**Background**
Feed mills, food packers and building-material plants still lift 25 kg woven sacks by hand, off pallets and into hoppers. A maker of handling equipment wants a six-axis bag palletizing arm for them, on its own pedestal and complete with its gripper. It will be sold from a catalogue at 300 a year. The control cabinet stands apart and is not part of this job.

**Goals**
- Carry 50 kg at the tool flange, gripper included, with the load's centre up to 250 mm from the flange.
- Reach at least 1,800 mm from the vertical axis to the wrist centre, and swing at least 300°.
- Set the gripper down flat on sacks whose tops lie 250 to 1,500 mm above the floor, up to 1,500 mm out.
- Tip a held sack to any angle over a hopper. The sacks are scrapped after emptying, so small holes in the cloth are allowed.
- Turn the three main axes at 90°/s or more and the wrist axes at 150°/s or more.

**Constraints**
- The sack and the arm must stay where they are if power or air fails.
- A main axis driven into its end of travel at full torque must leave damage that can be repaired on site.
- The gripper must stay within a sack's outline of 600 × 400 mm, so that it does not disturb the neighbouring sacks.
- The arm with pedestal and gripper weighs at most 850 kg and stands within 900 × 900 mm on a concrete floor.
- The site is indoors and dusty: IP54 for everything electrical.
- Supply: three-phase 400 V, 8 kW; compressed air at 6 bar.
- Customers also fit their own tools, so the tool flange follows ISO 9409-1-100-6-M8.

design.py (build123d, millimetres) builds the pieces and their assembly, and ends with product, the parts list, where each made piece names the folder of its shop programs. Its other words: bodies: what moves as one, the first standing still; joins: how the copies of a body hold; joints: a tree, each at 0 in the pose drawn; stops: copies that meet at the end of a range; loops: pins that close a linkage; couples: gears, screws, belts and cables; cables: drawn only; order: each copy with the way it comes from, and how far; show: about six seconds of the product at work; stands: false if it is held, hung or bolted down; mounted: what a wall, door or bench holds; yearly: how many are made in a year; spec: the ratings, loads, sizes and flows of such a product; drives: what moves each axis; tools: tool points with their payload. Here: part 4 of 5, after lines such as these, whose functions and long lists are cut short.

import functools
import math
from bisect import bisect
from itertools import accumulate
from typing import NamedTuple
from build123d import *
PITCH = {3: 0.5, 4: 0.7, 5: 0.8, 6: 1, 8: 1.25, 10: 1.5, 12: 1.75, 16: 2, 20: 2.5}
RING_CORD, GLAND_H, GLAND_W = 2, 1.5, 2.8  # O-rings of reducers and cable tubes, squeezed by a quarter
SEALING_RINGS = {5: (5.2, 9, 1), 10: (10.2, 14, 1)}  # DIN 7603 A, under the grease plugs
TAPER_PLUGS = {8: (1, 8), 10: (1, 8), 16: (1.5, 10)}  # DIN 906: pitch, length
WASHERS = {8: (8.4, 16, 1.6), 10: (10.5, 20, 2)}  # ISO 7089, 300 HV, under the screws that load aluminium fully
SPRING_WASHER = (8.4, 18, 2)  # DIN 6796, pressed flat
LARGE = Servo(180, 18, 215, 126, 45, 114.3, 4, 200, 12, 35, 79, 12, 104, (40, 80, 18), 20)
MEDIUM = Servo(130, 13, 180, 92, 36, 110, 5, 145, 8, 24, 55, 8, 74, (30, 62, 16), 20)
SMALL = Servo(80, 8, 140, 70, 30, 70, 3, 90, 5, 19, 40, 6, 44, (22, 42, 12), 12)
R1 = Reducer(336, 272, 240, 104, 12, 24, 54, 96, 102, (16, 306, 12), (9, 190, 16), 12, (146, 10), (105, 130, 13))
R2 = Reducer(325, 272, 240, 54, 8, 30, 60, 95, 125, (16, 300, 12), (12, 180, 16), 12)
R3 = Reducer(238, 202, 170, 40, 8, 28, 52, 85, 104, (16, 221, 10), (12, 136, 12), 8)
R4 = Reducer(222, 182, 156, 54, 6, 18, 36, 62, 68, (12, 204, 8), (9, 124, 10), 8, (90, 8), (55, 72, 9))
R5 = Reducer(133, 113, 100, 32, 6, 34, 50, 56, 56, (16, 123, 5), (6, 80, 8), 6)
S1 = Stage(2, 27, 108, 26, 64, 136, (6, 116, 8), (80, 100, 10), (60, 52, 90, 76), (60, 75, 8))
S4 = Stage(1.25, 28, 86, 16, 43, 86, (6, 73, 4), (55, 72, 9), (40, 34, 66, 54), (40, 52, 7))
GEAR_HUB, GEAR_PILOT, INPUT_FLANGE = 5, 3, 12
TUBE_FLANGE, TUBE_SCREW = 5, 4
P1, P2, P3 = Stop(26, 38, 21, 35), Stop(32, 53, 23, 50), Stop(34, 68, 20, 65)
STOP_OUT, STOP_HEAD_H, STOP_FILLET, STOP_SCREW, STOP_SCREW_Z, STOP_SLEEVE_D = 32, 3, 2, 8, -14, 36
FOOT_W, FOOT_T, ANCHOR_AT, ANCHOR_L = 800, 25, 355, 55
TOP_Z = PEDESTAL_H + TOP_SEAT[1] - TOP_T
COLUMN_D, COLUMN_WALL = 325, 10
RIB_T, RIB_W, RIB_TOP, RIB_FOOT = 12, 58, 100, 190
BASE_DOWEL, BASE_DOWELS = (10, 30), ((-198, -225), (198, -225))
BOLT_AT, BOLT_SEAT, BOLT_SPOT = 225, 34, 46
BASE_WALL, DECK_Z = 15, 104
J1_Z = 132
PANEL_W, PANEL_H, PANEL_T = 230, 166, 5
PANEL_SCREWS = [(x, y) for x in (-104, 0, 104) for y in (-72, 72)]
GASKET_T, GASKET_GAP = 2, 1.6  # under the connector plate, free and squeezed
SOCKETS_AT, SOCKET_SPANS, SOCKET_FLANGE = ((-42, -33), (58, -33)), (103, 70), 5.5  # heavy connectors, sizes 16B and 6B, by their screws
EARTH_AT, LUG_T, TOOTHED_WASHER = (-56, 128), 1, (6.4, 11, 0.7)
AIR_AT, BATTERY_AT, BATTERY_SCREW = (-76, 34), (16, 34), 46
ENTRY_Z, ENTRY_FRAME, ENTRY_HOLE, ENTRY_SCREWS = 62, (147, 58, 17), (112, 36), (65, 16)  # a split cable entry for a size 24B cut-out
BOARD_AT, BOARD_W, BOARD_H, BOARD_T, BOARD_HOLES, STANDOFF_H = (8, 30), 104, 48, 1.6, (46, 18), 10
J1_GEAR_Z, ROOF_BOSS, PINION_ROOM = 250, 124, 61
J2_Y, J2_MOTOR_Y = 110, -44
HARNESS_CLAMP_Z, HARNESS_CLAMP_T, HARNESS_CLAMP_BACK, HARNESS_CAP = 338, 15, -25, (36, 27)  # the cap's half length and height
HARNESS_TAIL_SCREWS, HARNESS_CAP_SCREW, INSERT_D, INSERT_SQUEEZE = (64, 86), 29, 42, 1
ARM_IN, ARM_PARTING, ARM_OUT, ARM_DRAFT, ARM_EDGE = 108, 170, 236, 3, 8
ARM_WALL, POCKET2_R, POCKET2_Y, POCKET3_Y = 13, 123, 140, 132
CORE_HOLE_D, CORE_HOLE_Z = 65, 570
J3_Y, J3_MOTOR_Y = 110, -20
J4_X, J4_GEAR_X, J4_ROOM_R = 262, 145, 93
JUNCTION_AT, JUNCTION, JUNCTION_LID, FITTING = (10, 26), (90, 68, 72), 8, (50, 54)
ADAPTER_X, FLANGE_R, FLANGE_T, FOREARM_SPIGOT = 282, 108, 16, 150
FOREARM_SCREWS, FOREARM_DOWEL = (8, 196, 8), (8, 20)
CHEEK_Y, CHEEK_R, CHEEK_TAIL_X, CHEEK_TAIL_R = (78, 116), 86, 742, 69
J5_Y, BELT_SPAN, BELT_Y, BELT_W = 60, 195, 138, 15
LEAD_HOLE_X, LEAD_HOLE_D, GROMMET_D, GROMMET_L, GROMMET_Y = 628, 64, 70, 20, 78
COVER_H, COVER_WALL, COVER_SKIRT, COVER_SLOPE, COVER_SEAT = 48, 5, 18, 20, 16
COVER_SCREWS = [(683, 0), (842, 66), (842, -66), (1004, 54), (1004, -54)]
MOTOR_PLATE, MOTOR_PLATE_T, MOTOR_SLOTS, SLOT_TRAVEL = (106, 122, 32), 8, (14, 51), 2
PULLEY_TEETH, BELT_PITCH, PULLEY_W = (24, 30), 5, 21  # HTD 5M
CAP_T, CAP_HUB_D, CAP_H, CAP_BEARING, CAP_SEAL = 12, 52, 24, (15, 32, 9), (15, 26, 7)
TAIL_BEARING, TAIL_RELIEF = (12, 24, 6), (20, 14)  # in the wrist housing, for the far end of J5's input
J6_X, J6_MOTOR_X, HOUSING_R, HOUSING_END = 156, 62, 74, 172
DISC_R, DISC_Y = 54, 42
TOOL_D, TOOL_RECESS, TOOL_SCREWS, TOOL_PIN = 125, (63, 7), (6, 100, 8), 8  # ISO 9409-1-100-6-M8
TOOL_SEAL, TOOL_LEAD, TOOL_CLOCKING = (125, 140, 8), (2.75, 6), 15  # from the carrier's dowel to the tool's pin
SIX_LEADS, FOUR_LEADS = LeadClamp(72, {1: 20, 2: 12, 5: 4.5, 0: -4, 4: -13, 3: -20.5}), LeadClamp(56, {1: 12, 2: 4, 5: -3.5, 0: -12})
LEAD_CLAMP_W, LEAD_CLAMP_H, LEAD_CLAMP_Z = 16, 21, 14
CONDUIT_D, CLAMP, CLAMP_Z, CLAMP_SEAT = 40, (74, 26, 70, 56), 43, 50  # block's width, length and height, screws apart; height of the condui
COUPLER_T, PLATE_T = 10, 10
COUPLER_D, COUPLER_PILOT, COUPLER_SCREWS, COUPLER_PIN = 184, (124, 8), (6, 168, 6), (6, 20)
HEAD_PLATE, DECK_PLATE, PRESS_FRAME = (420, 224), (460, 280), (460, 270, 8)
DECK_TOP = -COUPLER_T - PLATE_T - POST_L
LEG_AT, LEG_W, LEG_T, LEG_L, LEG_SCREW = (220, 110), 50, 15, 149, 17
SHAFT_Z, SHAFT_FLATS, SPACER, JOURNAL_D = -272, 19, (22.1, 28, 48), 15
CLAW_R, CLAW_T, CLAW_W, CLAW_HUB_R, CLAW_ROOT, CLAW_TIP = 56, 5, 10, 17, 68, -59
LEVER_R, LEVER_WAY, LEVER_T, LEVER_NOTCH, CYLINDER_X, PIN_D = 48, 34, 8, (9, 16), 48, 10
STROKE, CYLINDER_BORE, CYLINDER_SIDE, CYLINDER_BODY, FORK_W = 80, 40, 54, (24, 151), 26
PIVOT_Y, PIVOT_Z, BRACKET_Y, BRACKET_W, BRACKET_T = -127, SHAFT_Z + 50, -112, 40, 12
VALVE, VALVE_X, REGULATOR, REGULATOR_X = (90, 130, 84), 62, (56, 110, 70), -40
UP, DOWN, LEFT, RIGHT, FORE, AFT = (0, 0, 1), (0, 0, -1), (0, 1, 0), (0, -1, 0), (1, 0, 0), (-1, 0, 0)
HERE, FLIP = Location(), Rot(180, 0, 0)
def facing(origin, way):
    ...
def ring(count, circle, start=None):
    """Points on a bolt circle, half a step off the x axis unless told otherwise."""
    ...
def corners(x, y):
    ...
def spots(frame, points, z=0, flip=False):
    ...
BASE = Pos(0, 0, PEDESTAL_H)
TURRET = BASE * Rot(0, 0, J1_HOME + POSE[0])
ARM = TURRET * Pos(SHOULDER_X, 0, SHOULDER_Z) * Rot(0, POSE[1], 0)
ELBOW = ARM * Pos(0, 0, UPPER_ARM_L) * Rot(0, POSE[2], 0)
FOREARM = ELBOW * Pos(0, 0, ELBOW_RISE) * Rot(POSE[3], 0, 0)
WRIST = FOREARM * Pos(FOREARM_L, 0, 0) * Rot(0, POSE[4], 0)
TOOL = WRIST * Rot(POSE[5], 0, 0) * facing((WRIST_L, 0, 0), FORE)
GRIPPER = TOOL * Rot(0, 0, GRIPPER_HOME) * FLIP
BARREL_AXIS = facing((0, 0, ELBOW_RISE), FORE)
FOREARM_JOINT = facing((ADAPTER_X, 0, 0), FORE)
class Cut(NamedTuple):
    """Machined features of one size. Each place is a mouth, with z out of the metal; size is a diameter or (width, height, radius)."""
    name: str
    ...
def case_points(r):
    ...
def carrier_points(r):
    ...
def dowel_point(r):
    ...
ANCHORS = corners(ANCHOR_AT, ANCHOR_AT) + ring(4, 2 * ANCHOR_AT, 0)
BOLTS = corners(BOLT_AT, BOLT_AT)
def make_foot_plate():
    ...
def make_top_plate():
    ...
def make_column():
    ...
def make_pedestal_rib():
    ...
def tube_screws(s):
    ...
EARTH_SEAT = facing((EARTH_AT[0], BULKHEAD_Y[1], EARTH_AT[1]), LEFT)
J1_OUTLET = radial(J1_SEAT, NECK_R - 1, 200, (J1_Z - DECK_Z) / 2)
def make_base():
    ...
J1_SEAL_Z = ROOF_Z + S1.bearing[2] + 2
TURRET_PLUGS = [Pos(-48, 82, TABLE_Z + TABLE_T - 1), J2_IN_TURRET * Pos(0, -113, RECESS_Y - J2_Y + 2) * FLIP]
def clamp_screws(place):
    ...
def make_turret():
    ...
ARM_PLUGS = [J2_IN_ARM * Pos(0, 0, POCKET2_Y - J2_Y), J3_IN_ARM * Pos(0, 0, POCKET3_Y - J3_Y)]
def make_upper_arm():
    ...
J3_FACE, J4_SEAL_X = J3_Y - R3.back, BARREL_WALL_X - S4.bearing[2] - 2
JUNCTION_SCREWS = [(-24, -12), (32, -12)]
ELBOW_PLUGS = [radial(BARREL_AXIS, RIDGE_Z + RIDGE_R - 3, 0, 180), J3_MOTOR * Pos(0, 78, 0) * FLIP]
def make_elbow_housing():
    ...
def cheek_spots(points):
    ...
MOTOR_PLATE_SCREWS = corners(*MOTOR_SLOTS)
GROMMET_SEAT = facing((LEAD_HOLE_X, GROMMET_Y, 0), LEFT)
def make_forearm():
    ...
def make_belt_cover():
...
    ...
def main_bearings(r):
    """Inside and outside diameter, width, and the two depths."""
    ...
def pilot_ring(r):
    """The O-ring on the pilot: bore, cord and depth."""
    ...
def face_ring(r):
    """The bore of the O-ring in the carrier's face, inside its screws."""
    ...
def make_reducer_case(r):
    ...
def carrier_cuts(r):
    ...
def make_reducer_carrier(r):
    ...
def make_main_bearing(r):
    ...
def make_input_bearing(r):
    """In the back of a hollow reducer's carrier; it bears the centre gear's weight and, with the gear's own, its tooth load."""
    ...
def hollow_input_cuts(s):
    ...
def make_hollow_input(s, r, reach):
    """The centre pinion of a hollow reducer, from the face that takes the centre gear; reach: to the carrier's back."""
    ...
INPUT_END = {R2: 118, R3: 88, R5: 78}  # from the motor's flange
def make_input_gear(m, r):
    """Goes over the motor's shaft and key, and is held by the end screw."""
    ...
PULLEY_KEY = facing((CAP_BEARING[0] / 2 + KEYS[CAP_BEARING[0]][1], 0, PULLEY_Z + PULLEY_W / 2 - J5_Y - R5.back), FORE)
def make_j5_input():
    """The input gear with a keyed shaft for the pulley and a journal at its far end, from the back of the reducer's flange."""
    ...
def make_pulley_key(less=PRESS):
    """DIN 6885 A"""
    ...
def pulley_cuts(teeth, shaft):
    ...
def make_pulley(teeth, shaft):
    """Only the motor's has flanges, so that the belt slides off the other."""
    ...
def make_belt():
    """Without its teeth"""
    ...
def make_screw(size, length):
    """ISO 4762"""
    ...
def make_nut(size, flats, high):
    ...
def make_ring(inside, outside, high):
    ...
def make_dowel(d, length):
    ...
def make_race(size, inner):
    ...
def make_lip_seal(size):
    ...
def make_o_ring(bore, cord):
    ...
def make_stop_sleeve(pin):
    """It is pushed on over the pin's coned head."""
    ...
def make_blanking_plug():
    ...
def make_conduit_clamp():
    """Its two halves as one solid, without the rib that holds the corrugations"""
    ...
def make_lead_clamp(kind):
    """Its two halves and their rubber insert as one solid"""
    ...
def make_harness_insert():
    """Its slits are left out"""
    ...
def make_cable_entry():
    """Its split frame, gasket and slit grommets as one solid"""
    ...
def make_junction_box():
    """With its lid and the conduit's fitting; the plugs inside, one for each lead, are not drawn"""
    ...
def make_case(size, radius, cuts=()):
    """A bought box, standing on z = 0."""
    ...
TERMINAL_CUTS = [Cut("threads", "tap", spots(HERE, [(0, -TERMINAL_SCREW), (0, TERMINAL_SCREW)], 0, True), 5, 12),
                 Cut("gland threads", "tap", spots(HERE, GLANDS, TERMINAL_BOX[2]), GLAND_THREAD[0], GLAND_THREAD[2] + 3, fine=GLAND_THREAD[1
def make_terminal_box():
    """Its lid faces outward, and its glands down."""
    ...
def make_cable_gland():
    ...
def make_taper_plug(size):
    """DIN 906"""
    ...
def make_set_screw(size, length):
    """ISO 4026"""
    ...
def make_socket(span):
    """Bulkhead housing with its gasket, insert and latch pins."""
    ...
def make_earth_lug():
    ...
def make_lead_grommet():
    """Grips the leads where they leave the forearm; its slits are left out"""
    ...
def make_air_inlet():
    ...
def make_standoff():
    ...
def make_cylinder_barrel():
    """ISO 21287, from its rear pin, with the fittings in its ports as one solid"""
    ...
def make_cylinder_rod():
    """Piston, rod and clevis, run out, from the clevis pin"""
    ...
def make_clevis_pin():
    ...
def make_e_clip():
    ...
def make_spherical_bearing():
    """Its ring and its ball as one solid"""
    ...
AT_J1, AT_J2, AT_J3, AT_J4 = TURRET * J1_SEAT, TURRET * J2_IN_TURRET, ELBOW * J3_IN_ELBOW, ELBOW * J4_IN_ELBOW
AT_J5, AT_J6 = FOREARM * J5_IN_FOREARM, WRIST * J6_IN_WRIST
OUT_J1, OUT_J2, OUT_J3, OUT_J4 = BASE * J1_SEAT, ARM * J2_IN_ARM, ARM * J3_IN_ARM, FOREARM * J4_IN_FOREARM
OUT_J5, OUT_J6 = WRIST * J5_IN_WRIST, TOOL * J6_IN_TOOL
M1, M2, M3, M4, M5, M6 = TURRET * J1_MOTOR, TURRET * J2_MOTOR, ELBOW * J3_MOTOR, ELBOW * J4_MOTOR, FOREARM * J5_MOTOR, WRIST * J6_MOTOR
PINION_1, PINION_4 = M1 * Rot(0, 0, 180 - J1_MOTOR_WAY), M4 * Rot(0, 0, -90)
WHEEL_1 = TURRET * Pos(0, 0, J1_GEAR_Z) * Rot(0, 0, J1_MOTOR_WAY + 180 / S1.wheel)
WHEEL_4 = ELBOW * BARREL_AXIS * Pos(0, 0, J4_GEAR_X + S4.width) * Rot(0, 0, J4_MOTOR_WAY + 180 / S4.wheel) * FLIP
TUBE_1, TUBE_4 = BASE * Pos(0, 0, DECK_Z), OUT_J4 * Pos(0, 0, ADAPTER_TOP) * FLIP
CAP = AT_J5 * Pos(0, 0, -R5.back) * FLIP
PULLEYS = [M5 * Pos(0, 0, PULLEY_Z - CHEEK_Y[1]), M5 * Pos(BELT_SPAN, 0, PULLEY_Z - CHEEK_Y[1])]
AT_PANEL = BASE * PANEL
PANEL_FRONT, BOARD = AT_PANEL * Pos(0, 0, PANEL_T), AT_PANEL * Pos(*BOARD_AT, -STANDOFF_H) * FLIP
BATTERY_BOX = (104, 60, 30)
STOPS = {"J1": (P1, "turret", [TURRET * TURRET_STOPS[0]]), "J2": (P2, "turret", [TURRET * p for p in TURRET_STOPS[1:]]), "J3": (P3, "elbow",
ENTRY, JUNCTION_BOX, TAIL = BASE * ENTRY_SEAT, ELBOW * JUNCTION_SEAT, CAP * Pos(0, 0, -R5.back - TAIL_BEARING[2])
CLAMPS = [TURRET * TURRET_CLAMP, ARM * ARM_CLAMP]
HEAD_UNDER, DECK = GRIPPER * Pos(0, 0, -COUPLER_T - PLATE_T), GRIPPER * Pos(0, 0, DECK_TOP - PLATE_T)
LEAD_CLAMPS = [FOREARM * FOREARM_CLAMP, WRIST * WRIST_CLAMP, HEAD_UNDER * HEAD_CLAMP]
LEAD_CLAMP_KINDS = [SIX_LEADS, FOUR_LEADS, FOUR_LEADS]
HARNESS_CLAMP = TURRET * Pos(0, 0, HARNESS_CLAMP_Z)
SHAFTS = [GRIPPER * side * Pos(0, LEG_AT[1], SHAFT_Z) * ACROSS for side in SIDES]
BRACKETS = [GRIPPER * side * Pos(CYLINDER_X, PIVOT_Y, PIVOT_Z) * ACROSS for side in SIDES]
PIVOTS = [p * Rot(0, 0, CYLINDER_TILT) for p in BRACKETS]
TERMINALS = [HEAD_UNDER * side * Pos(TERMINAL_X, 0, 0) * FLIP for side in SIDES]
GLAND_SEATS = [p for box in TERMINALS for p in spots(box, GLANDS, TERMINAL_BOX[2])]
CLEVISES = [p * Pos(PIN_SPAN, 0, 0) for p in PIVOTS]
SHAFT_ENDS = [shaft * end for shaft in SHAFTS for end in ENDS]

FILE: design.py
# name: (servo, places of its housing, of its rotor, bodies of its housing, joints)
SERVOS = {"Large servo": (LARGE, [M1, M2], [PINION_1, M2], ["turret", "turret"], [1, 2]),
          "Medium servo": (MEDIUM, [M3], [M3], ["elbow"], [3]),
          "Small servo": (SMALL, [M4, M5, M6], [PINION_4, M5, M6], ["elbow", "forearm", "wrist"], [4, 5, 6])}
# name: (reducer, places of its case, of its carrier, bodies of its case, of its carrier)
REDUCERS = {"J1 reducer": (R1, [AT_J1], [OUT_J1], ["turret"], ["frame"]), "J2 reducer": (R2, [AT_J2], [OUT_J2], ["turret"], ["upper arm"]),
            "J3 reducer": (R3, [AT_J3], [OUT_J3], ["elbow"], ["upper arm"]), "J4 reducer": (R4, [AT_J4], [OUT_J4], ["elbow"], ["forearm"]),
            "Wrist reducer": (R5, [AT_J5, AT_J6], [OUT_J5, OUT_J6], ["forearm", "wrist"], ["wrist", "gripper"])}


def plug_at(motor, m, k, turn):
    return motor * plug_places(m)[k] * Rot(0, 0, turn)


POWER_PLUGS = [plug_at(M1, LARGE, 0, 0), plug_at(M2, LARGE, 0, 0), plug_at(M3, MEDIUM, 0, -90), plug_at(M4, SMALL, 0, 90), plug_at(M5, SMALL, 0, -135),
               plug_at(M6, SMALL, 0, 0)]
ENCODER_PLUGS = [plug_at(M1, LARGE, 1, -90), plug_at(M2, LARGE, 1, -90), plug_at(M3, MEDIUM, 1, 90), plug_at(M4, SMALL, 1, 90), plug_at(M5, SMALL, 1, -165),
                 plug_at(M6, SMALL, 1, -45)]


def motor_screws(motor, m):
    return spots(motor, ring(4, m.pcd), -m.flange, True)


def wheel_screws(wheel, s):
    return spots(wheel, ring(*s.screws[:2]), s.width - s.screws[2] - 0.5)


# Each reducer's grease goes in on its motor's side and out on its carrier's
# name: (body, size and length of the plugs, seats)
GREASE_PORTS = {"Turret": ("turret", 10, 12, [TURRET * p for p in TURRET_PLUGS]), "Arm": ("upper arm", 10, 12, [ARM * p for p in ARM_PLUGS]),
                "Elbow": ("elbow", 10, 12, [ELBOW * p for p in ELBOW_PLUGS]),
                "Cap": ("forearm", 5, 6, [CAP * p for p in CAP_PLUGS]), "Flange": ("gripper", 5, 8, [TOOL * TOOL_PLUG])}
# name: (body, size, mouths)
TAPER_PORTS = {"Base taper plug": ("frame", 16, [BASE * J1_OUTLET]), "Adapter taper plug": ("forearm", 10, [OUT_J4 * J4_OUTLET]),
               "Wrist taper plug": ("wrist", 8, [WRIST * p for p in WRIST_PLUGS])}
# name: (body, sizes, the screws that they lie under)
SCREW_WASHERS = {"J4 carrier washer": ("forearm", WASHERS[10], "J4 carrier screw"), "Forearm washer": ("forearm", WASHERS[8], "Forearm screw"),
                 "J5 carrier washer": ("wrist", SPRING_WASHER, "J5 carrier screw"), "Tool washer": ("gripper", WASHERS[8], "Tool screw")}
# Cap screws are class 12.9. All but the grease plugs, the earth screw and those through ABS are set with thread lock.
# name: (body, size, length, places)
SCREWS = {
    "Base bolt": ("frame", 20, 90, spots(BASE, BOLTS, BOLT_SEAT + 3)),
    "J1 case screw": ("turret", 12, 50, spots(AT_J1, case_points(R1), -R1.front)),
    "J1 carrier screw": ("frame", 16, 55, spots(OUT_J1, carrier_points(R1), J1_Z - DECK_Z)),
    "J1 gear screw": ("J1 gear", 8, 30, wheel_screws(WHEEL_1, S1)),
    "J1 tube screw": ("frame", 4, 12, spots(TUBE_1, tube_screws(S1), -TUBE_FLANGE, True)),
    "J1 pinion screw, thread lock": ("J1 rotor", 12, 30, [M1 * Pos(0, 0, LARGE.shaft_l + 5)]),
    "J1 motor screw": ("turret", 12, 30, motor_screws(M1, LARGE)),
    "J2 case screw": ("turret", 12, 50, spots(AT_J2, case_points(R2), -R2.front)),
    "J2 carrier screw": ("upper arm", 16, 55, spots(OUT_J2, carrier_points(R2), POCKET2_Y - J2_Y)),
    "J2 input screw": ("J2 rotor", 12, 65, [M2 * Pos(0, 0, INPUT_END[R2])]),
    "J2 motor screw": ("turret", 12, 30, motor_screws(M2, LARGE)),
    "J3 case screw": ("elbow", 10, 40, spots(AT_J3, case_points(R3), -R3.front)),
    "J3 carrier screw": ("upper arm", 12, 40, spots(OUT_J3, carrier_points(R3), POCKET3_Y - J3_Y)),
    "J3 input screw": ("J3 rotor", 8, 50, [M3 * Pos(0, 0, INPUT_END[R3])]),
    "J3 motor screw": ("elbow", 8, 25, motor_screws(M3, MEDIUM)),
    "J4 case screw": ("elbow", 8, 30, spots(AT_J4, case_points(R4), -R4.front)),
    "J4 carrier screw": ("forearm", 10, 30, spots(OUT_J4, carrier_points(R4), ADAPTER_TOP - ADAPTER_HEADS + WASHERS[10][2])),
    "J4 gear screw": ("J4 gear", 4, 20, wheel_screws(WHEEL_4, S4)),
    "J4 tube screw": ("forearm", 4, 12, spots(TUBE_4, tube_screws(S4), -TUBE_FLANGE, True)),
    "J4 pinion screw, thread lock": ("J4 rotor", 6, 16, [M4 * Pos(0, 0, SMALL.shaft_l + 3)]),
    "J4 motor screw": ("elbow", 5, 16, motor_screws(M4, SMALL)),
    "Forearm screw": ("forearm", 8, 40, spots(FOREARM * FOREARM_JOINT, ring(*FOREARM_SCREWS[:2]), FLANGE_T + WASHERS[8][2])),
    "J5 case screw": ("forearm", 5, 40, spots(CAP, case_points(R5), CAP_T)),
    "J5 carrier screw": ("wrist", 8, 25, spots(OUT_J5, carrier_points(R5), J5_Y - DISC_Y - J5_HEADS + SPRING_WASHER[2])),
    "J5 motor screw": ("forearm", 5, 16, motor_screws(M5, SMALL)),
    "Motor plate screw": ("forearm", 5, 16, spots(M5, MOTOR_PLATE_SCREWS, MOTOR_PLATE_T + 1)),
    "Cover screw": ("forearm", 5, 25, [FOREARM * p * Pos(0, 0, COVER_SEAT) for p in cheek_spots(COVER_SCREWS)]),
    "J6 case screw": ("wrist", 5, 25, spots(AT_J6, case_points(R5), -R5.front)),
    "J6 carrier screw": ("gripper", 8, 25, spots(OUT_J6, carrier_points(R5), TOOL_T - TOOL_HEADS)),
    "J6 input screw": ("J6 rotor", 6, 50, [M6 * Pos(0, 0, INPUT_END[R5])]),
    "J6 motor screw": ("wrist", 5, 16, motor_screws(M6, SMALL)),

    **{f"{axis} stop screw": (body, STOP_SCREW, pin.screw_l, [p * Pos(0, 0, STOP_SCREW_Z) for p in places]) for axis, (pin, body, places) in STOPS.items()},
    **{f"{name} grease plug": (body, size, length, [p * Pos(0, 0, SEALING_RINGS[size][2]) for p in seats]) for name, (body, size, length, seats) in GREASE_PORTS.items()},
    "Earth screw": ("frame", 6, 10, [BASE * EARTH_SEAT * Pos(0, 0, LUG_T + TOOTHED_WASHER[2])]),
    "Turret clamp screw": ("turret", 6, 60, clamp_screws(CLAMPS[0] * Pos(0, 0, CLAMP_SEAT))),
    "Arm clamp screw": ("upper arm", 6, 60, clamp_screws(CLAMPS[1] * Pos(0, 0, CLAMP_SEAT))),
    "Junction box screw": ("elbow", 5, 60, spots(JUNCTION_BOX, JUNCTION_SCREWS, JUNCTION[2] - 20)),
    **{f"{body.capitalize()} lead clamp screw": (body, 4, 25, spots(place, kind.screws, LEAD_CLAMP_H - 4))
       for body, place, kind in zip(("forearm", "wrist", "gripper"), LEAD_CLAMPS, LEAD_CLAMP_KINDS)},
    "Harness clamp screw": ("turret", 6, 25, [HARNESS_CLAMP * p for p in TAIL_HOLES]),
    "Harness cap screw": ("turret", 5, 40, [HARNESS_CLAMP * p for p in cap_holes(HARNESS_CAP[1])]),
    "Cable entry screw": ("frame", 5, 20, spots(ENTRY, corners(*ENTRY_SCREWS), ENTRY_FRAME[2] - 5)),
    "Panel screw": ("frame", 5, 14, spots(PANEL_FRONT, PANEL_SCREWS)),
    "Socket screw": ("frame", 4, 10, spots(PANEL_FRONT, SOCKET_POINTS, SOCKET_FLANGE)),
    "Battery box screw": ("frame", 4, 30, spots(PANEL_FRONT, BATTERY_POINTS, BATTERY_BOX[2] - 4)),
    "Board screw": ("frame", 3, 6, spots(BOARD, corners(*BOARD_HOLES), BOARD_T)),
    "Tool screw": ("gripper", 8, 30, spots(GRIPPER, COUPLER_TOOL_SCREWS, -COUPLER_L - WASHERS[8][2], True)),
    "Coupler screw": ("gripper", 6, 20, spots(GRIPPER, ring(*COUPLER_SCREWS[:2]))),
    **{f"{side} journal screw": (f"claws {k}", 8, 40, [p * Pos(0, 0, STACK_HALF + JOURNAL_L) for p in SHAFT_ENDS[2 * k - 2:2 * k]])
       for k, side in ((1, "Left"), (2, "Right"))},
    "Upper post screw": ("gripper", 8, 25, spots(HEAD_UNDER, POSTS, PLATE_T)),
    "Lower post screw": ("gripper", 8, 25, spots(DECK, POSTS, 0, True)),
    "Leg screw": ("gripper", 6, 20, spots(DECK, LEG_POINTS, PLATE_T)),
    "Frame screw": ("gripper", 6, 20, spots(GRIPPER, LEG_POINTS, LEG_FOOT - PRESS_FRAME[2], True)),
    "Bracket screw": ("gripper", 6, 20, spots(DECK, BRACKET_POINTS, PLATE_T)),
    "Terminal box screw": ("gripper", 5, 20, spots(HEAD_UNDER, TERMINAL_POINTS, PLATE_T)),
    "Valve screw": ("gripper", 5, 20, spots(DECK, VALVE_POINTS, 0, True)),
}
DOWELS = {"Large dowel": (12, 30, [OUT_J1, OUT_J2], [R1, R2]), "Medium dowel": (8, 20, [OUT_J3, OUT_J4], [R3, R4]), "Small dowel": (6, 16, [OUT_J5, OUT_J6], [R5, R5])}
VALVE_CUTS = [Cut("threads", "tap", spots(HERE, [(0, y) for _, y in VALVE_POINTS[:2]], 0, True), 5, 12)]
REGULATOR_CUTS = [Cut("threads", "tap", spots(HERE, [(0, y) for _, y in VALVE_POINTS[2:]], 0, True), 5, 12)]


def at_each(places, piece):
    return [place * piece for place in places]


def screws(name):
    _, size, length, places = SCREWS[name]
    return at_each(places, make_screw(size, length))


def dowels(name):
    d, length, frames, reducers = DOWELS[name]
    return at_each([frame * Pos(*dowel_point(r)[0], -1.5 * d - 1) for frame, r in zip(frames, reducers)], make_dowel(d, length))


def servo_parts(name, make):
    m, housings, rotors, *_ = SERVOS[name]
    if make is make_servo_bearing:
        housings = [h * Pos(0, 0, z) for h in housings for z in (stack(m)[0] + 7, stack(m)[2] + 5)]
    return at_each(rotors if make is make_servo_rotor else housings, make(m))


def servo_rings(name):
    m, housings, *_ = SERVOS[name]
    return at_each([h * Pos(0, 0, -0.39 * seal_groove(m)[1]) for h in housings], make_o_ring(*seal_groove(m)))


def reducer_parts(name, make):
    r, cases, carriers, *_ = REDUCERS[name]
    if make is make_main_bearing:
        cases = [c * Pos(0, 0, z) for c in cases for z in main_bearings(r)[3]]
    return at_each(carriers if make is make_reducer_carrier else cases, make(r))


def reducer_rings(name):
    r, cases, *_ = REDUCERS[name]
    bore, cord, z = pilot_ring(r)
    return at_each([c * Pos(0, 0, z) for c in cases], make_o_ring(bore, cord))


def face_rings(name):
    r, _, carriers, *_ = REDUCERS[name]
    return at_each([c * Pos(0, 0, -GLAND_H / 2) for c in carriers], make_o_ring(face_ring(r), RING_CORD))


def sealing_rings(name):
    _, size, _, seats = GREASE_PORTS[name]
    return at_each(seats, make_ring(*SEALING_RINGS[size]))


def taper_plugs(name):
    _, size, mouths = TAPER_PORTS[name]
    return at_each(mouths, make_taper_plug(size))


def washers(name):
    _, size, screw = SCREW_WASHERS[name]
    return at_each([p * Pos(0, 0, -size[2]) for p in SCREWS[screw][3]], make_ring(*size))


def stacked(thick):
    """The places of the pieces of that thickness on both claw shafts."""
    return [shaft * Pos(0, 0, z) for shaft in SHAFTS for z, t in zip(STACK_AT, STACK) if t == thick]


if __name__ == "__main__":
    ribs = [Rot(0, 0, 45 + 90 * k) * Pos(COLUMN_D / 2, RIB_T / 2, FOOT_T) * Rot(90, 0, 0) for k in range(4)]
    washer, nut = make_ring(21, 37, 3), make_nut(20, 30, 18)
    bearing_1, bearing_4 = WHEEL_1 * Pos(0, 0, S1.width + GEAR_HUB), WHEEL_4 * Pos(0, 0, S4.width + GEAR_HUB)
    assembly = Compound(children=[
        HERE * make_foot_plate(),  # Foot plate-1
        Pos(0, 0, FOOT_T) * make_column(),  # Column-1
        *at_each(ribs, make_pedestal_rib()),  # Pedestal rib
        Pos(0, 0, TOP_Z) * make_top_plate(),  # Top plate-1
        *at_each(spots(HERE, BASE_DOWELS, TOP_Z), make_dowel(*BASE_DOWEL)),  # Base dowel
        *at_each(spots(HERE, ANCHORS), make_dowel(20, ANCHOR_L)),  # Anchor stud
        *at_each(spots(HERE, ANCHORS, FOOT_T) + spots(BASE, BOLTS, BOLT_SEAT) + spots(HERE, BOLTS, TOP_Z, True), washer),  # Washer
        *at_each(spots(HERE, ANCHORS, FOOT_T + 3) + spots(HERE, BOLTS, TOP_Z - 3, True), nut),  # Nut
        BASE * make_base(),  # Base-1
        TUBE_1 * make_j1_cable_tube(),  # J1 cable tube-1
        TUBE_1 * Pos(0, 0, GLAND_H / 2) * make_o_ring(S1.tube[0], RING_CORD),  # J1 tube O-ring-1
        ENTRY * make_cable_entry(),  # Cable entry-1
        AT_PANEL * Pos(0, 0, -(GASKET_GAP + GASKET_T) / 2) * make_panel_gasket(),  # Panel gasket-1
        AT_PANEL * make_connector_plate(),  # Connector plate-1
        PANEL_FRONT * Pos(*SOCKETS_AT[0]) * make_socket(SOCKET_SPANS[0]),  # Power socket-1
        PANEL_FRONT * Pos(*SOCKETS_AT[1]) * make_socket(SOCKET_SPANS[1]),  # Signal socket-1
        BASE * EARTH_SEAT * make_earth_lug(),  # Earth lug-1
        BASE * EARTH_SEAT * Pos(0, 0, LUG_T) * make_ring(*TOOTHED_WASHER),  # Toothed washer-1
        PANEL_FRONT * Pos(*AIR_AT) * make_air_inlet(),  # Air inlet-1
        AT_PANEL * Pos(*AIR_AT) * FLIP * make_nut(12, 18, 6),  # Air inlet nut-1
        PANEL_FRONT * Pos(*BATTERY_AT) * make_case(BATTERY_BOX, 5, bolt_holes("screw holes", [(-BATTERY_SCREW, -24), (BATTERY_SCREW, 24)], BATTERY_BOX[2], 4, BATTERY_BOX[2], 4)),  # Battery box-1
        *at_each(spots(AT_PANEL, STANDOFF_POINTS, 0, True), make_standoff()),  # Standoff
        BOARD * make_battery_board(),  # Battery board-1
        TURRET * make_turret(),  # Turret-1
        TURRET * make_j1_liner(),  # J1 liner-1
        HARNESS_CLAMP * make_harness_clamp(),  # Harness clamp-1
        HARNESS_CLAMP * make_harness_insert(),  # Harness insert-1
        HARNESS_CLAMP * make_harness_cap(),  # Harness cap-1
        WHEEL_1 * make_j1_centre_gear(),  # J1 centre gear-1
        WHEEL_1 * make_hollow_input(S1, R1, J1_GEAR_Z - J1_Z - R1.length),  # J1 reducer input-1
        OUT_J1 * Pos(0, 0, -R1.length) * make_input_bearing(R1),  # J1 reducer input bearing-1
        bearing_1 * make_race(S1.bearing, True),  # J1 gear bearing inner-1
        bearing_1 * make_race(S1.bearing, False),  # J1 gear bearing outer-1
        TURRET * Pos(0, 0, J1_SEAL_Z) * make_lip_seal(S1.seal),  # J1 lip seal-1
        PINION_1 * make_j1_pinion(),  # J1 pinion-1
        M1 * Pos(0, 0, LARGE.shaft_l + 1) * make_ring(13.5, 44, 4),  # J1 pinion washer-1
        M2 * make_input_gear(LARGE, R2),  # J2 reducer input-1
        ARM * make_upper_arm(),  # Upper arm-1
        ARM * facing((0, ARM_IN, CORE_HOLE_Z), RIGHT) * make_blanking_plug(),  # Blanking plug-1
        ELBOW * make_elbow_housing(),  # Elbow housing-1
        M3 * make_input_gear(MEDIUM, R3),  # J3 reducer input-1
        JUNCTION_BOX * make_junction_box(),  # Elbow junction box-1
        WHEEL_4 * make_j4_centre_gear(),  # J4 centre gear-1
        WHEEL_4 * make_hollow_input(S4, R4, J4_X - R4.length - J4_GEAR_X - S4.width),  # J4 reducer input-1
        OUT_J4 * Pos(0, 0, -R4.length) * make_input_bearing(R4),  # J4 reducer input bearing-1
        bearing_4 * make_race(S4.bearing, True),  # J4 gear bearing inner-1
        bearing_4 * make_race(S4.bearing, False),  # J4 gear bearing outer-1
        ELBOW * BARREL_AXIS * Pos(0, 0, J4_SEAL_X) * FLIP * make_lip_seal(S4.seal),  # J4 lip seal-1
        PINION_4 * make_j4_pinion(),  # J4 pinion-1
        M4 * Pos(0, 0, SMALL.shaft_l + 1) * make_ring(6.6, 22, 2),  # J4 pinion washer-1
        OUT_J4 * make_forearm_adapter(),  # Forearm adapter-1
        OUT_J4 * Pos(*FOREARM_DOWEL_AT[0], ADAPTER_T - 12) * make_dowel(*FOREARM_DOWEL),  # Forearm dowel-1
        TUBE_4 * make_j4_cable_tube(),  # J4 cable tube-1
        TUBE_4 * Pos(0, 0, GLAND_H / 2) * make_o_ring(S4.tube[0], RING_CORD),  # J4 tube O-ring-1
        FOREARM * make_forearm(),  # Forearm-1
        FOREARM * make_belt_cover(),  # Belt cover-1
        M5 * make_motor_plate(),  # Motor plate-1
        *at_each(spots(M5, MOTOR_PLATE_SCREWS, MOTOR_PLATE_T), make_ring(5.3, 10, 1)),  # Motor plate washer
        FOREARM * GROMMET_SEAT * make_lead_grommet(),  # Lead grommet-1
        PULLEYS[0] * make_pulley(PULLEY_TEETH[0], SMALL.shaft),  # Motor pulley-1
        PULLEYS[1] * make_pulley(PULLEY_TEETH[1], CAP_BEARING[0]),  # Reducer pulley-1
        *at_each([p * facing((-shaft / 2 - 5, 0, PULLEY_W / 2), AFT) for p, shaft in zip(PULLEYS, (SMALL.shaft, CAP_BEARING[0]))], make_set_screw(4, 5)),  # Pulley set screw
        M5 * Pos(0, 0, BELT_Y - CHEEK_Y[1]) * make_belt(),  # Timing belt-1
        CAP * make_bearing_cap(),  # Bearing cap-1
        CAP * make_j5_input(),  # J5 reducer input-1
        CAP * PULLEY_KEY * make_pulley_key(),  # Pulley key-1
        CAP * Pos(0, 0, CAP_RECESS) * make_race(CAP_BEARING, True),  # J5 input bearing inner-1
        CAP * Pos(0, 0, CAP_RECESS) * make_race(CAP_BEARING, False),  # J5 input bearing outer-1
        TAIL * make_race(TAIL_BEARING, True),  # J5 tail bearing inner-1
        TAIL * make_race(TAIL_BEARING, False),  # J5 tail bearing outer-1
        CAP * Pos(0, 0, CAP_SEAL_Z) * make_lip_seal(CAP_SEAL),  # J5 lip seal-1
        WRIST * make_wrist_housing(),  # Wrist housing-1
        M6 * make_input_gear(SMALL, R5),  # J6 reducer input-1
        AT_J6 * Pos(0, 0, HOUSING_END - TOOL_SEAL[2] - J6_X) * make_lip_seal(TOOL_SEAL),  # J6 lip seal-1
        TOOL * TOOL_FACE.inverse() * make_tool_flange(),  # Tool flange-1
        *reducer_parts("J1 reducer", make_reducer_case),  # J1 reducer case
        *reducer_parts("J1 reducer", make_reducer_carrier),  # J1 reducer carrier
        *reducer_parts("J1 reducer", make_main_bearing),  # J1 reducer main bearing
        *reducer_rings("J1 reducer"),  # J1 reducer O-ring
        *face_rings("J1 reducer"),  # J1 reducer face O-ring
        *reducer_parts("J2 reducer", make_reducer_case),  # J2 reducer case
        *reducer_parts("J2 reducer", make_reducer_carrier),  # J2 reducer carrier
        *reducer_parts("J2 reducer", make_main_bearing),  # J2 reducer main bearing
        *reducer_rings("J2 reducer"),  # J2 reducer O-ring
        *face_rings("J2 reducer"),  # J2 reducer face O-ring
        *reducer_parts("J3 reducer", make_reducer_case),  # J3 reducer case
        *reducer_parts("J3 reducer", make_reducer_carrier),  # J3 reducer carrier
        *reducer_parts("J3 reducer", make_main_bearing),  # J3 reducer main bearing
        *reducer_rings("J3 reducer"),  # J3 reducer O-ring
        *face_rings("J3 reducer"),  # J3 reducer face O-ring
        *reducer_parts("J4 reducer", make_reducer_case),  # J4 reducer case
        *reducer_parts("J4 reducer", make_reducer_carrier),  # J4 reducer carrier
        *reducer_parts("J4 reducer", make_main_bearing),  # J4 reducer main bearing
        *reducer_rings("J4 reducer"),  # J4 reducer O-ring
        *face_rings("J4 reducer"),  # J4 reducer face O-ring
        *reducer_parts("Wrist reducer", make_reducer_case),  # Wrist reducer case
        *reducer_parts("Wrist reducer", make_reducer_carrier),  # Wrist reducer carrier
        *reducer_parts("Wrist reducer", make_main_bearing),  # Wrist reducer main bearing
        *reducer_rings("Wrist reducer"),  # Wrist reducer O-ring
        *face_rings("Wrist reducer"),  # Wrist reducer face O-ring
        *servo_parts("Large servo", make_servo_housing),  # Large servo housing
        *servo_parts("Large servo", make_servo_stator),  # Large servo stator
        *servo_parts("Large servo", make_servo_rotor),  # Large servo rotor
        *servo_parts("Large servo", make_servo_bearing),  # Large servo bearing
        *servo_parts("Large servo", make_servo_brake),  # Large servo brake
        *servo_parts("Large servo", make_servo_encoder),  # Large servo encoder
        *servo_rings("Large servo"),  # Large servo O-ring
        *servo_parts("Medium servo", make_servo_housing),  # Medium servo housing
        *servo_parts("Medium servo", make_servo_stator),  # Medium servo stator
        *servo_parts("Medium servo", make_servo_rotor),  # Medium servo rotor
        *servo_parts("Medium servo", make_servo_bearing),  # Medium servo bearing
        *servo_parts("Medium servo", make_servo_brake),  # Medium servo brake
        *servo_parts("Medium servo", make_servo_encoder),  # Medium servo encoder
        *servo_rings("Medium servo"),  # Medium servo O-ring
        *servo_parts("Small servo", make_servo_housing),  # Small servo housing
        *servo_parts("Small servo", make_servo_stator),  # Small servo stator
        *servo_parts("Small servo", make_servo_rotor),  # Small servo rotor
        *servo_parts("Small servo", make_servo_bearing),  # Small servo bearing
        *servo_parts("Small servo", make_servo_brake),  # Small servo brake
        *servo_parts("Small servo", make_servo_encoder),  # Small servo encoder
        *servo_rings("Small servo"),  # Small servo O-ring
        *at_each(POWER_PLUGS[:3], make_plug(20)),  # Power plug
        *at_each(POWER_PLUGS[3:], make_plug(12)),  # Small power plug
        *at_each(ENCODER_PLUGS, make_plug(12)),  # Encoder plug
        *at_each(STOPS["J1"][2], make_j1_stop_pin()),  # J1 stop pin
        *at_each(STOPS["J1"][2], make_stop_sleeve(P1)),  # J1 stop sleeve
        *at_each(STOPS["J2"][2], make_j2_stop_pin()),  # J2 stop pin
        *at_each(STOPS["J2"][2], make_stop_sleeve(P2)),  # J2 stop sleeve
        *at_each(STOPS["J3"][2], make_j3_stop_pin()),  # J3 stop pin
        *at_each(STOPS["J3"][2], make_stop_sleeve(P3)),  # J3 stop sleeve
        LEAD_CLAMPS[0] * make_lead_clamp(SIX_LEADS),  # Forearm lead clamp-1
        *at_each(LEAD_CLAMPS[1:], make_lead_clamp(FOUR_LEADS)),  # Lead clamp
        *at_each(CLAMPS, make_conduit_clamp()),  # Conduit clamp
        *dowels("Large dowel"),  # Large dowel
        *dowels("Medium dowel"),  # Medium dowel
        *dowels("Small dowel"),  # Small dowel
        GRIPPER * make_tool_coupler(),  # Tool coupler-1
        GRIPPER * Pos(*COUPLER_TOOL_PIN, -COUPLER_T) * make_dowel(TOOL_PIN, 20),  # Tool pin-1
        GRIPPER * Pos(*COUPLER_PIN_AT[0], -COUPLER_PIN[1]) * make_dowel(*COUPLER_PIN),  # Coupler pin-1
        HEAD_UNDER * make_head_plate(),  # Head plate-1
        *at_each(spots(GRIPPER, POSTS, DECK_TOP), make_post()),  # Post
        DECK * make_deck_plate(),  # Deck plate-1
        *at_each([p * Pos(0, LEG_FOOT - SHAFT_Z, LEG_AT[0] + LEG_T / 2) * ENDS[1] for p in SHAFT_ENDS], make_leg()),  # Leg
        GRIPPER * Pos(0, 0, LEG_FOOT - PRESS_FRAME[2]) * make_press_frame(),  # Press frame-1
        *at_each([p * Pos(0, 0, BALL_X) for p in SHAFT_ENDS], make_spherical_bearing()),  # Spherical bearing
        *at_each(SHAFTS, make_claw_shaft()),  # Claw shaft
        *at_each([p * Pos(0, 0, STACK_HALF) for p in SHAFT_ENDS], make_journal_pin()),  # Journal pin
        *at_each(stacked(SPACER[2]), make_claw_spacer()),  # Claw spacer
        *at_each(stacked(CLAW_T), make_claw()),  # Claw
        *at_each(stacked(LEVER_T), make_claw_lever()),  # Claw lever
        *at_each([p * Pos(0, 0, -BRACKET_T / 2) for p in BRACKETS], make_cylinder_bracket()),  # Cylinder bracket
        *at_each(PIVOTS, make_cylinder_barrel()),  # Cylinder barrel
        *at_each(CLEVISES, make_cylinder_rod()),  # Cylinder rod
        *at_each([p * Pos(0, 0, FORK_W / 2) for p in PIVOTS + CLEVISES], make_clevis_pin()),  # Clevis pin
        *at_each([p * Pos(0, 0, -FORK_W / 2 - 1.22) for p in PIVOTS + CLEVISES], make_e_clip()),  # E-clip
        *at_each(TERMINALS, make_terminal_box()),  # Terminal box
        *at_each(GLAND_SEATS, make_cable_gland()),  # Cable gland
        DECK * Pos(VALVE_X, 0, PLATE_T) * make_case(VALVE, 5, VALVE_CUTS),  # Valve block-1
        DECK * Pos(REGULATOR_X, 0, PLATE_T) * make_case(REGULATOR, 12, REGULATOR_CUTS),  # Air regulator-1
        *screws("Base bolt"),  # Base bolt
        *screws("J1 case screw"),  # J1 case screw
        *screws("J1 carrier screw"),  # J1 carrier screw
        *screws("J1 gear screw"),  # J1 gear screw
        *screws("J1 tube screw"),  # J1 tube screw
        *screws("J1 pinion screw, thread lock"),  # J1 pinion screw, thread lock
        *screws("J1 motor screw"),  # J1 motor screw
        *screws("J2 case screw"),  # J2 case screw
        *screws("J2 carrier screw"),  # J2 carrier screw
        *screws("J2 input screw"),  # J2 input screw
        *screws("J2 motor screw"),  # J2 motor screw
        *screws("J3 case screw"),  # J3 case screw
        *screws("J3 carrier screw"),  # J3 carrier screw
        *screws("J3 input screw"),  # J3 input screw
        *screws("J3 motor screw"),  # J3 motor screw
        *screws("J4 case screw"),  # J4 case screw
        *screws("J4 carrier screw"),  # J4 carrier screw
        *screws("J4 gear screw"),  # J4 gear screw
        *screws("J4 tube screw"),  # J4 tube screw
        *screws("J4 pinion screw, thread lock"),  # J4 pinion screw, thread lock
        *screws("J4 motor screw"),  # J4 motor screw
        *screws("Forearm screw"),  # Forearm screw
        *screws("J5 case screw"),  # J5 case screw
        *screws("J5 carrier screw"),  # J5 carrier screw
        *screws("J5 motor screw"),  # J5 motor screw
        *screws("Motor plate screw"),  # Motor plate screw
        *screws("Cover screw"),  # Cover screw
        *screws("J6 case screw"),  # J6 case screw
        *screws("J6 carrier screw"),  # J6 carrier screw
        *screws("J6 input screw"),  # J6 input screw
        *screws("J6 motor screw"),  # J6 motor screw
        *screws("J1 stop screw"),  # J1 stop screw
        *screws("J2 stop screw"),  # J2 stop screw
        *screws("J3 stop screw"),  # J3 stop screw
        *sealing_rings("Turret"),  # Turret sealing ring
        *screws("Turret grease plug"),  # Turret grease plug
        *sealing_rings("Elbow"),  # Elbow sealing ring
        *screws("Elbow grease plug"),  # Elbow grease plug
        *sealing_rings("Cap"),  # Cap sealing ring
        *screws("Cap grease plug"),  # Cap grease plug
        *sealing_rings("Arm"),  # Arm sealing ring
        *screws("Arm grease plug"),  # Arm grease plug
        *sealing_rings("Flange"),  # Flange sealing ring
        *screws("Flange grease plug"),  # Flange grease plug
        *taper_plugs("Base taper plug"),  # Base taper plug
        *taper_plugs("Adapter taper plug"),  # Adapter taper plug
        *taper_plugs("Wrist taper plug"),  # Wrist taper plug
        *washers("J4 carrier washer"),  # J4 carrier washer
        *washers("Forearm washer"),  # Forearm washer
        *washers("J5 carrier washer"),  # J5 carrier washer
        *washers("Tool washer"),  # Tool washer
        *screws("Earth screw"),  # Earth screw
        *screws("Harness clamp screw"),  # Harness clamp screw
        *screws("Harness cap screw"),  # Harness cap screw
        *screws("Turret clamp screw"),  # Turret clamp screw
        *screws("Arm clamp screw"),  # Arm clamp screw
        *screws("Junction box screw"),  # Junction box screw
        *screws("Forearm lead clamp screw"),  # Forearm lead clamp screw
        *screws("Wrist lead clamp screw"),  # Wrist lead clamp screw
        *screws("Gripper lead clamp screw"),  # Gripper lead clamp screw
        *screws("Cable entry screw"),  # Cable entry screw
        *screws("Panel screw"),  # Panel screw
        *screws("Socket screw"),  # Socket screw
        *screws("Battery box screw"),  # Battery box screw
        *screws("Board screw"),  # Board screw
        *screws("Tool screw"),  # Tool screw
        *screws("Coupler screw"),  # Coupler screw
        *screws("Left journal screw"),  # Left journal screw
        *screws("Right journal screw"),  # Right journal screw
        *screws("Upper post screw"),  # Upper post screw
        *screws("Lower post screw"),  # Lower post screw
        *screws("Leg screw"),  # Leg screw
        *screws("Frame screw"),  # Frame screw
        *screws("Bracket screw"),  # Bracket screw
        *screws("Terminal box screw"),  # Terminal box screw
        *screws("Valve screw"),  # Valve screw
    ])


# ---------------------------------------------------------------- the product
def point(frame, *p):
    return [round(v, 3) for v in (frame * Pos(*p or (0, 0, 0))).position]


def way(frame, *p):
    return [round(v, 6) for v in (frame * Pos(*p or UP)).position - frame.position]


def some(name, *numbers):
    return [f"{name}-{n}" for n in numbers]


def every(name, count=0):
    return some(name, *range(1, (count or len(SCREWS[name][3])) + 1))


def threads(cuts):
    return [{"male": False, "d": c.size, "pitch": c.pitch, "from": point(p), "to": point(p, 0, 0, -c.depth)} for c in cuts if c.kind.startswith("tap") for p in c.places]


def stud(d, z0, z1, fine=0):
    return {"male": True, "d": d, "pitch": fine or PITCH[d], "from": [0, 0, z0], "to": [0, 0, z1]}


ORANGE, BLACK = "#ec9412 paint", "black paint"
IRON, CAST_ALU, ALU, MILD, STAINLESS = "ductile iron", "aluminium A356", "aluminium 6061-T6", "mild steel S235", "stainless steel 304"

GEAR_STEEL, ALLOY_STEEL, HARD_STAINLESS, RUBBER, ACETAL = "case-hardening steel 16MnCr5", "alloy steel 42CrMo4", "stainless steel 420", "rubber", "acetal (POM)"
# The elbow housing, forearm and wrist housing go to a heat treater before their first cut: 8 h at 540 C, a hot water quench, 4 h at 155 C.
LINK_TEMPER = "heat-treated to T6, 70 HB or more"
MADE = {"Foot plate": (MILD, BLACK), "Column": (MILD, BLACK), "Pedestal rib": (MILD, BLACK), "Top plate": (MILD, BLACK), "Base": (IRON, ORANGE), "Turret": (IRON, ORANGE),
        "Upper arm": (IRON, ORANGE),
        "Elbow housing": (CAST_ALU, ORANGE), "Forearm": (CAST_ALU, ORANGE), "Belt cover": (CAST_ALU, ORANGE), "Wrist housing": (CAST_ALU, ORANGE),
        "Forearm adapter": (ALU, ORANGE),
        "J1 cable tube": (HARD_STAINLESS, "steel"), "J4 cable tube": (HARD_STAINLESS, "steel"), "J1 centre gear": (GEAR_STEEL, "steel"), "J4 centre gear": (GEAR_STEEL, "steel"),
        "J1 pinion": (GEAR_STEEL, "steel"),
        "J4 pinion": (GEAR_STEEL, "steel"), "Connector plate": (MILD, ORANGE), "Battery board": ("FR4", "green"), "Motor plate": (MILD, "zinc steel"),
        "Bearing cap": (ALU, "aluminium"),
        "Tool flange": (ALLOY_STEEL, "blackened steel"), "Tool coupler": (ALU, "aluminium"), "Head plate": (ALU, "aluminium"), "Post": (ALU, "aluminium"),
        "Deck plate": (ALU, "aluminium"),
        "Leg": (ALU, "aluminium"), "Press frame": (ALU, "aluminium"), "Cylinder bracket": (ALU, "aluminium"), "Claw shaft": (STAINLESS, "stainless steel"),
        "Journal pin": (STAINLESS, "stainless steel"),
        "Claw": (HARD_STAINLESS, "stainless steel"), "Claw lever": (STAINLESS, "stainless steel"), "Claw spacer": (ALU, "aluminium"),
        "J1 stop pin": (ALLOY_STEEL, "blackened steel"), "Panel gasket": (RUBBER, "black rubber"),
        "J2 stop pin": (ALLOY_STEEL, "blackened steel"), "J3 stop pin": (ALLOY_STEEL, "blackened steel"),
        "J1 liner": (ACETAL, "black plastic"), "Harness clamp": (ALU, "aluminium"), "Harness cap": (ALU, "aluminium")}
SERVO_NAMES = {"Large servo": ("AC servo motor 180 frame, 400 V, 4.5 kW, 28 N m at 1500 rpm, to 3000 rpm, with shaft seal, 24 V brake 40 N m and 17-bit multi-turn absolute encoder", 23000),
               "Medium servo": ("AC servo motor 130 frame, 400 V, 3 kW, 13 N m at 2200 rpm, to 3000 rpm, with shaft seal, 24 V brake 16 N m and 17-bit multi-turn absolute encoder", 11500),
               "Small servo": ("AC servo motor 80 frame, 400 V, 1 kW, 3.2 N m at 3000 rpm, to 4500 rpm, with shaft seal, 24 V brake 3.8 N m and 17-bit multi-turn absolute encoder", 3400)}
REDUCER_NAMES = {"J1 reducer": ("hollow cycloidal reducer, size 200C, ratio 35, 1960 N m", 44000),
                 "J2 reducer": ("cycloidal reducer, size 320E, ratio 171, 3136 N m", 44000),
                 "J3 reducer": ("cycloidal reducer, size 160N, ratio 145, 1600 N m", 22000),
                 "J4 reducer": ("hollow cycloidal reducer, size 50C, ratio 32.54, 490 N m, tilting moment 1764 N m and 3528 at a stop", 14600),
                 "Wrist reducer": ("cycloidal reducer, size 25N, ratio 81, 245 N m", 3800)}


def bought(name, material, finish, grams, **more):
    return {"bought": name, "material": material, "finish": finish, "grams": round(grams), **more}


def o_ring(bore, cord):
    return {"bought": f"ORING {bore:g}x{cord:g}"}


pieces = {name: {"folder": name.lower().replace(" ", "_"), "material": material, "finish": finish} for name, (material, finish) in MADE.items()}
PAINTED = ("J2 case screw", "J2 carrier screw", "J3 case screw", "J3 carrier screw")  # touched up with the castings' paint
pieces |= {name: {"bought": f"ISO4762 M{size}x{length}", "finish": ORANGE if name in PAINTED else "blackened steel"} for name, (_, size, length, _) in SCREWS.items()}
pieces |= {name: {"bought": f"ISO2338 {d}x{length}"} for name, (d, length, *_) in DOWELS.items()}
for name, (m, *_) in SERVOS.items():
    unit, grams = SERVO_NAMES[name]
    pieces |= {f"{name} housing": bought(unit, "aluminium", "aluminium" if m is SMALL else BLACK, 0.3 * grams, threads=threads(servo_housing_cuts(m))),
               f"{name} stator": bought(unit, "steel", "copper", 0.27 * grams),
               f"{name} rotor": bought(unit, "steel", "steel", 0.28 * grams, threads=threads(rotor_cuts(m))),
               f"{name} bearing": bought(unit, "steel", "steel", 0.02 * grams), f"{name} brake": bought(unit, "steel", "zinc steel", 0.08 * grams),
               f"{name} encoder": bought(unit, "aluminium", BLACK, 0.03 * grams, threads=threads(encoder_cuts(m))), f"{name} O-ring": o_ring(*seal_groove(m))}
for name, (r, *_) in REDUCERS.items():
    unit, grams = REDUCER_NAMES[name]
    pieces |= {f"{name} case": bought(unit, "steel", ORANGE if r.od > 200 else "steel", 0.29 * grams),
               f"{name} carrier": bought(unit, "steel", "steel", 0.62 * grams, threads=threads(carrier_cuts(r))),
               f"{name} main bearing": bought(unit, "steel", "steel", 0.03 * grams), f"{name} O-ring": o_ring(*pilot_ring(r)[:2]),
               f"{name} face O-ring": o_ring(face_ring(r), RING_CORD)}
for k, (name, s, grams) in enumerate((("J1", S1, 3000), ("J2", None, 1200), ("J3", None, 500), ("J4", S4, 850), ("Wrist", None, 300), ("Wrist", None, 300)), 1):
    pieces[f"J{k} reducer input"] = bought(REDUCER_NAMES[f"{name} reducer"][0], "steel", "steel", grams, threads=threads(hollow_input_cuts(s)) if s else [])
for name, grams in (("J1 reducer", 330), ("J4 reducer", 80)):
    pieces[f"{name} input bearing"] = bought(REDUCER_NAMES[name][0], "steel", "steel", grams)
for name, unit, grams in (("J1 gear", "ball bearing 6816, 80 x 100 x 10", 150), ("J4 gear", "ball bearing 6811, 55 x 72 x 9", 80), ("J5 input", "BEARING 6002", 30),
                          ("J5 tail", "BEARING 6901", 11)):
    pieces |= {f"{name} bearing {race}": bought(unit, "steel", "steel", grams / 2) for race in ("inner", "outer")}
for name, size in (("J1", S1.seal), ("J4", S4.seal), ("J5", CAP_SEAL), ("J6", TOOL_SEAL)):
    pieces[f"{name} lip seal"] = bought("radial shaft seal {} x {} x {}".format(*size), "rubber FKM", "black rubber", size[1] / 3)
for name, (_, size, *_) in GREASE_PORTS.items():
    pieces[f"{name} sealing ring"] = {"bought": "sealing ring DIN 7603 A, {} x {} x {}".format(size, *SEALING_RINGS[size][1:]), "material": "aluminium",
                                      "finish": "aluminium"}
for name, (_, size, _) in TAPER_PORTS.items():
    pitch, length = TAPER_PLUGS[size]
    pieces[name] = bought(f"taper screw plug DIN 906 M{size} x {pitch}", "steel", "zinc steel", size ** 2 * length / 200, threads=[stud(size, 0, -length, pitch)])
CYLINDER = f"compact air cylinder ISO 21287, bore {CYLINDER_BORE}, stroke {STROKE}, 6 bar, with clevises, two position switches, a pilot check valve in its closing port and a tee in the other"
pieces |= {
    "Anchor stud": bought("bonded anchor stud M20, the end that stands above the floor", "steel", "zinc steel", 130, threads=[stud(20, ANCHOR_L, 0)]),
    "Washer": {"bought": "ISO7089 M20"}, "Nut": {"bought": "ISO4032 M20"}, "Tool pin": {"bought": f"ISO2338 {TOOL_PIN}x20"},
    "Pulley set screw": {"bought": "ISO4026 M4x5"}, "E-clip": {"bought": "DIN6799 8"},
    "J1 pinion washer": bought("large washer DIN 440, 13.5 x 44 x 4", "steel", "zinc steel", 43),
    "J4 pinion washer": bought("large washer DIN 440, 6.6 x 22 x 2", "steel", "zinc steel", 5),
    "J4 carrier washer": {"bought": "ISO7089 M10"}, "Forearm washer": {"bought": "ISO7089 M8"}, "Tool washer": {"bought": "ISO7089 M8"},
    "J5 carrier washer": bought("conical spring washer DIN 6796, 8.4 x 18 x 2, pressed flat", "steel", "blackened steel", 3),
    **{name: {"bought": "ISO2338 {}x{}".format(*size)} for name, size in (("Base dowel", BASE_DOWEL), ("Forearm dowel", FOREARM_DOWEL), ("Coupler pin", COUPLER_PIN))},
    "J1 tube O-ring": o_ring(S1.tube[0], RING_CORD), "J4 tube O-ring": o_ring(S4.tube[0], RING_CORD), "Motor plate washer": {"bought": "ISO7089 M5"},
    "Power socket": bought("heavy-duty bulkhead connector, size 16B, keyed, modular crimp insert: 9 poles 690 V 40 A, 24 poles 500 V 10 A, and earth", "aluminium",
                           "grey paint", 330),
    "Signal socket": bought("heavy-duty bulkhead connector, size 6B, keyed, 50 poles, 50 V 4 A", "aluminium", "grey paint", 220),
    "Earth lug": bought("ring cable lug M6 for 6 mm2", "copper", "copper", 3),
    "Toothed washer": {"bought": "toothed lock washer DIN 6797 A 6.4", "material": "steel", "finish": "zinc steel"},
    "Lead grommet": bought(f"slit rubber grommet for six leads, for a {GROMMET_D} mm hole", "rubber EPDM", "black rubber", 80),
    "Air inlet": bought("push-in bulkhead fitting for 8 mm tube", "brass", "nickel", 25, threads=[stud(12, 0, -14)]), "Air inlet nut": {"bought": "ISO4035 M12"},
    "Battery box": bought("battery box with 3.6 V 8.5 Ah lithium back-up cell and its protection", "ABS", "black plastic", 130),
    "Standoff": bought("hexagon spacer M3 x 10, male and female", "brass", "brass", 2,
                       threads=[stud(3, 0, 1 - PANEL_T), {**stud(3, STANDOFF_H, STANDOFF_H - 7), "male": False}]),
    "Elbow junction box": bought("junction box IP65 with lid, conduit fitting, slit cable entries and keyed plugs for ten leads", "PA6", "black plastic", 340),
    "Power plug": bought("angled M23 motor plug, keyed, 630 V 30 A", "zinc", "dark grey paint", 140, threads=[stud(20, 0, -7)]),
    "Small power plug": bought("angled M12 motor plug, keyed, 630 V 12 A", "zinc", "black plastic", 30, threads=[stud(12, 0, -7)]),
    "Encoder plug": bought("angled M12 encoder plug, keyed, 8 poles", "zinc", "nickel", 25, threads=[stud(12, 0, -7)]),
    **{f"{axis} stop sleeve": bought(f"polyurethane sleeve, 95 Shore A, {pin.stem} x {STOP_SLEEVE_D} x {STOP_OUT - STOP_HEAD_H}", "rubber", "black rubber", 22)
       for axis, (pin, *_) in STOPS.items()},
    "Blanking plug": bought(f"rubber blanking plug for a {CORE_HOLE_D} mm hole", "rubber EPDM", "black rubber", 25),
    "Lead clamp": bought("split cable clamp with rubber insert, for four leads", "PA6", "black plastic", 14),
    "Forearm lead clamp": bought("split cable clamp with rubber insert, for six leads", "PA6", "black plastic", 18),
    "Harness insert": bought(f"slit rubber insert for seven lines, {INSERT_D} x {HARNESS_CLAMP_T}", "rubber EPDM", "black rubber", 12),
    "Cable gland": {"bought": "GLAND M12", "finish": "black plastic"},
    "Conduit clamp": bought("conduit holder for 40 mm corrugated conduit", "PA6", "black plastic", 70),
    "Cable entry": bought("split cable entry frame IP65, size 24B, with gasket and seven strain-relief grommets", "PA6", "black plastic", 130),
    "Motor pulley": bought("timing pulley HTD 5M, 24 teeth, bore 19 with keyway", "aluminium", "aluminium", 50,
                           threads=threads(pulley_cuts(PULLEY_TEETH[0], SMALL.shaft))),
    "Reducer pulley": bought("timing pulley HTD 5M, 30 teeth, bore 15 with keyway", "aluminium", "aluminium", 90,
                             threads=threads(pulley_cuts(PULLEY_TEETH[1], CAP_BEARING[0]))),
    "Pulley key": bought("parallel key DIN 6885 A, 5 x 5 x 16", "steel", "steel", 3),
    "Timing belt": bought("timing belt HTD 525-5M-15", "rubber", "black rubber", 32),
    "Spherical bearing": bought("self-aligning plastic spherical bearing 15 x 26 x 12", "acetal (POM)", "dark grey plastic", 5),
    "Cylinder barrel": bought(CYLINDER, "aluminium", "#26282c paint", 620), "Cylinder rod": bought(CYLINDER, "stainless steel", "stainless steel", 210),
    "Clevis pin": bought("hardened clevis pin 10 x 30 with groove", "steel", "nickel", 21),
    "Terminal box": bought("sealed terminal box 170 x 90 x 85 with sensor distributor", "ABS", "#cfd2d3 plastic", 420, threads=threads(TERMINAL_CUTS)),
    "Valve block": bought("valve block, two bistable 5/2 solenoid valves 24 V 2 W", "aluminium", "#24262e plastic", 850,
                          threads=threads(VALVE_CUTS)),
    "Air regulator": bought("air regulator with pressure switch, 6 bar", "aluminium", "#28407a plastic", 380, threads=threads(REGULATOR_CUTS)),
}


def servo(name, k):
    return [f"{name} {part}-{k}" for part in ("housing", "stator", "rotor", "brake", "encoder")] + some(f"{name} bearing", 2 * k - 1, 2 * k)


def reducer(name, k=1):
    return [f"{name} case-{k}", f"{name} carrier-{k}", *some(f"{name} main bearing", 2 * k - 1, 2 * k)]
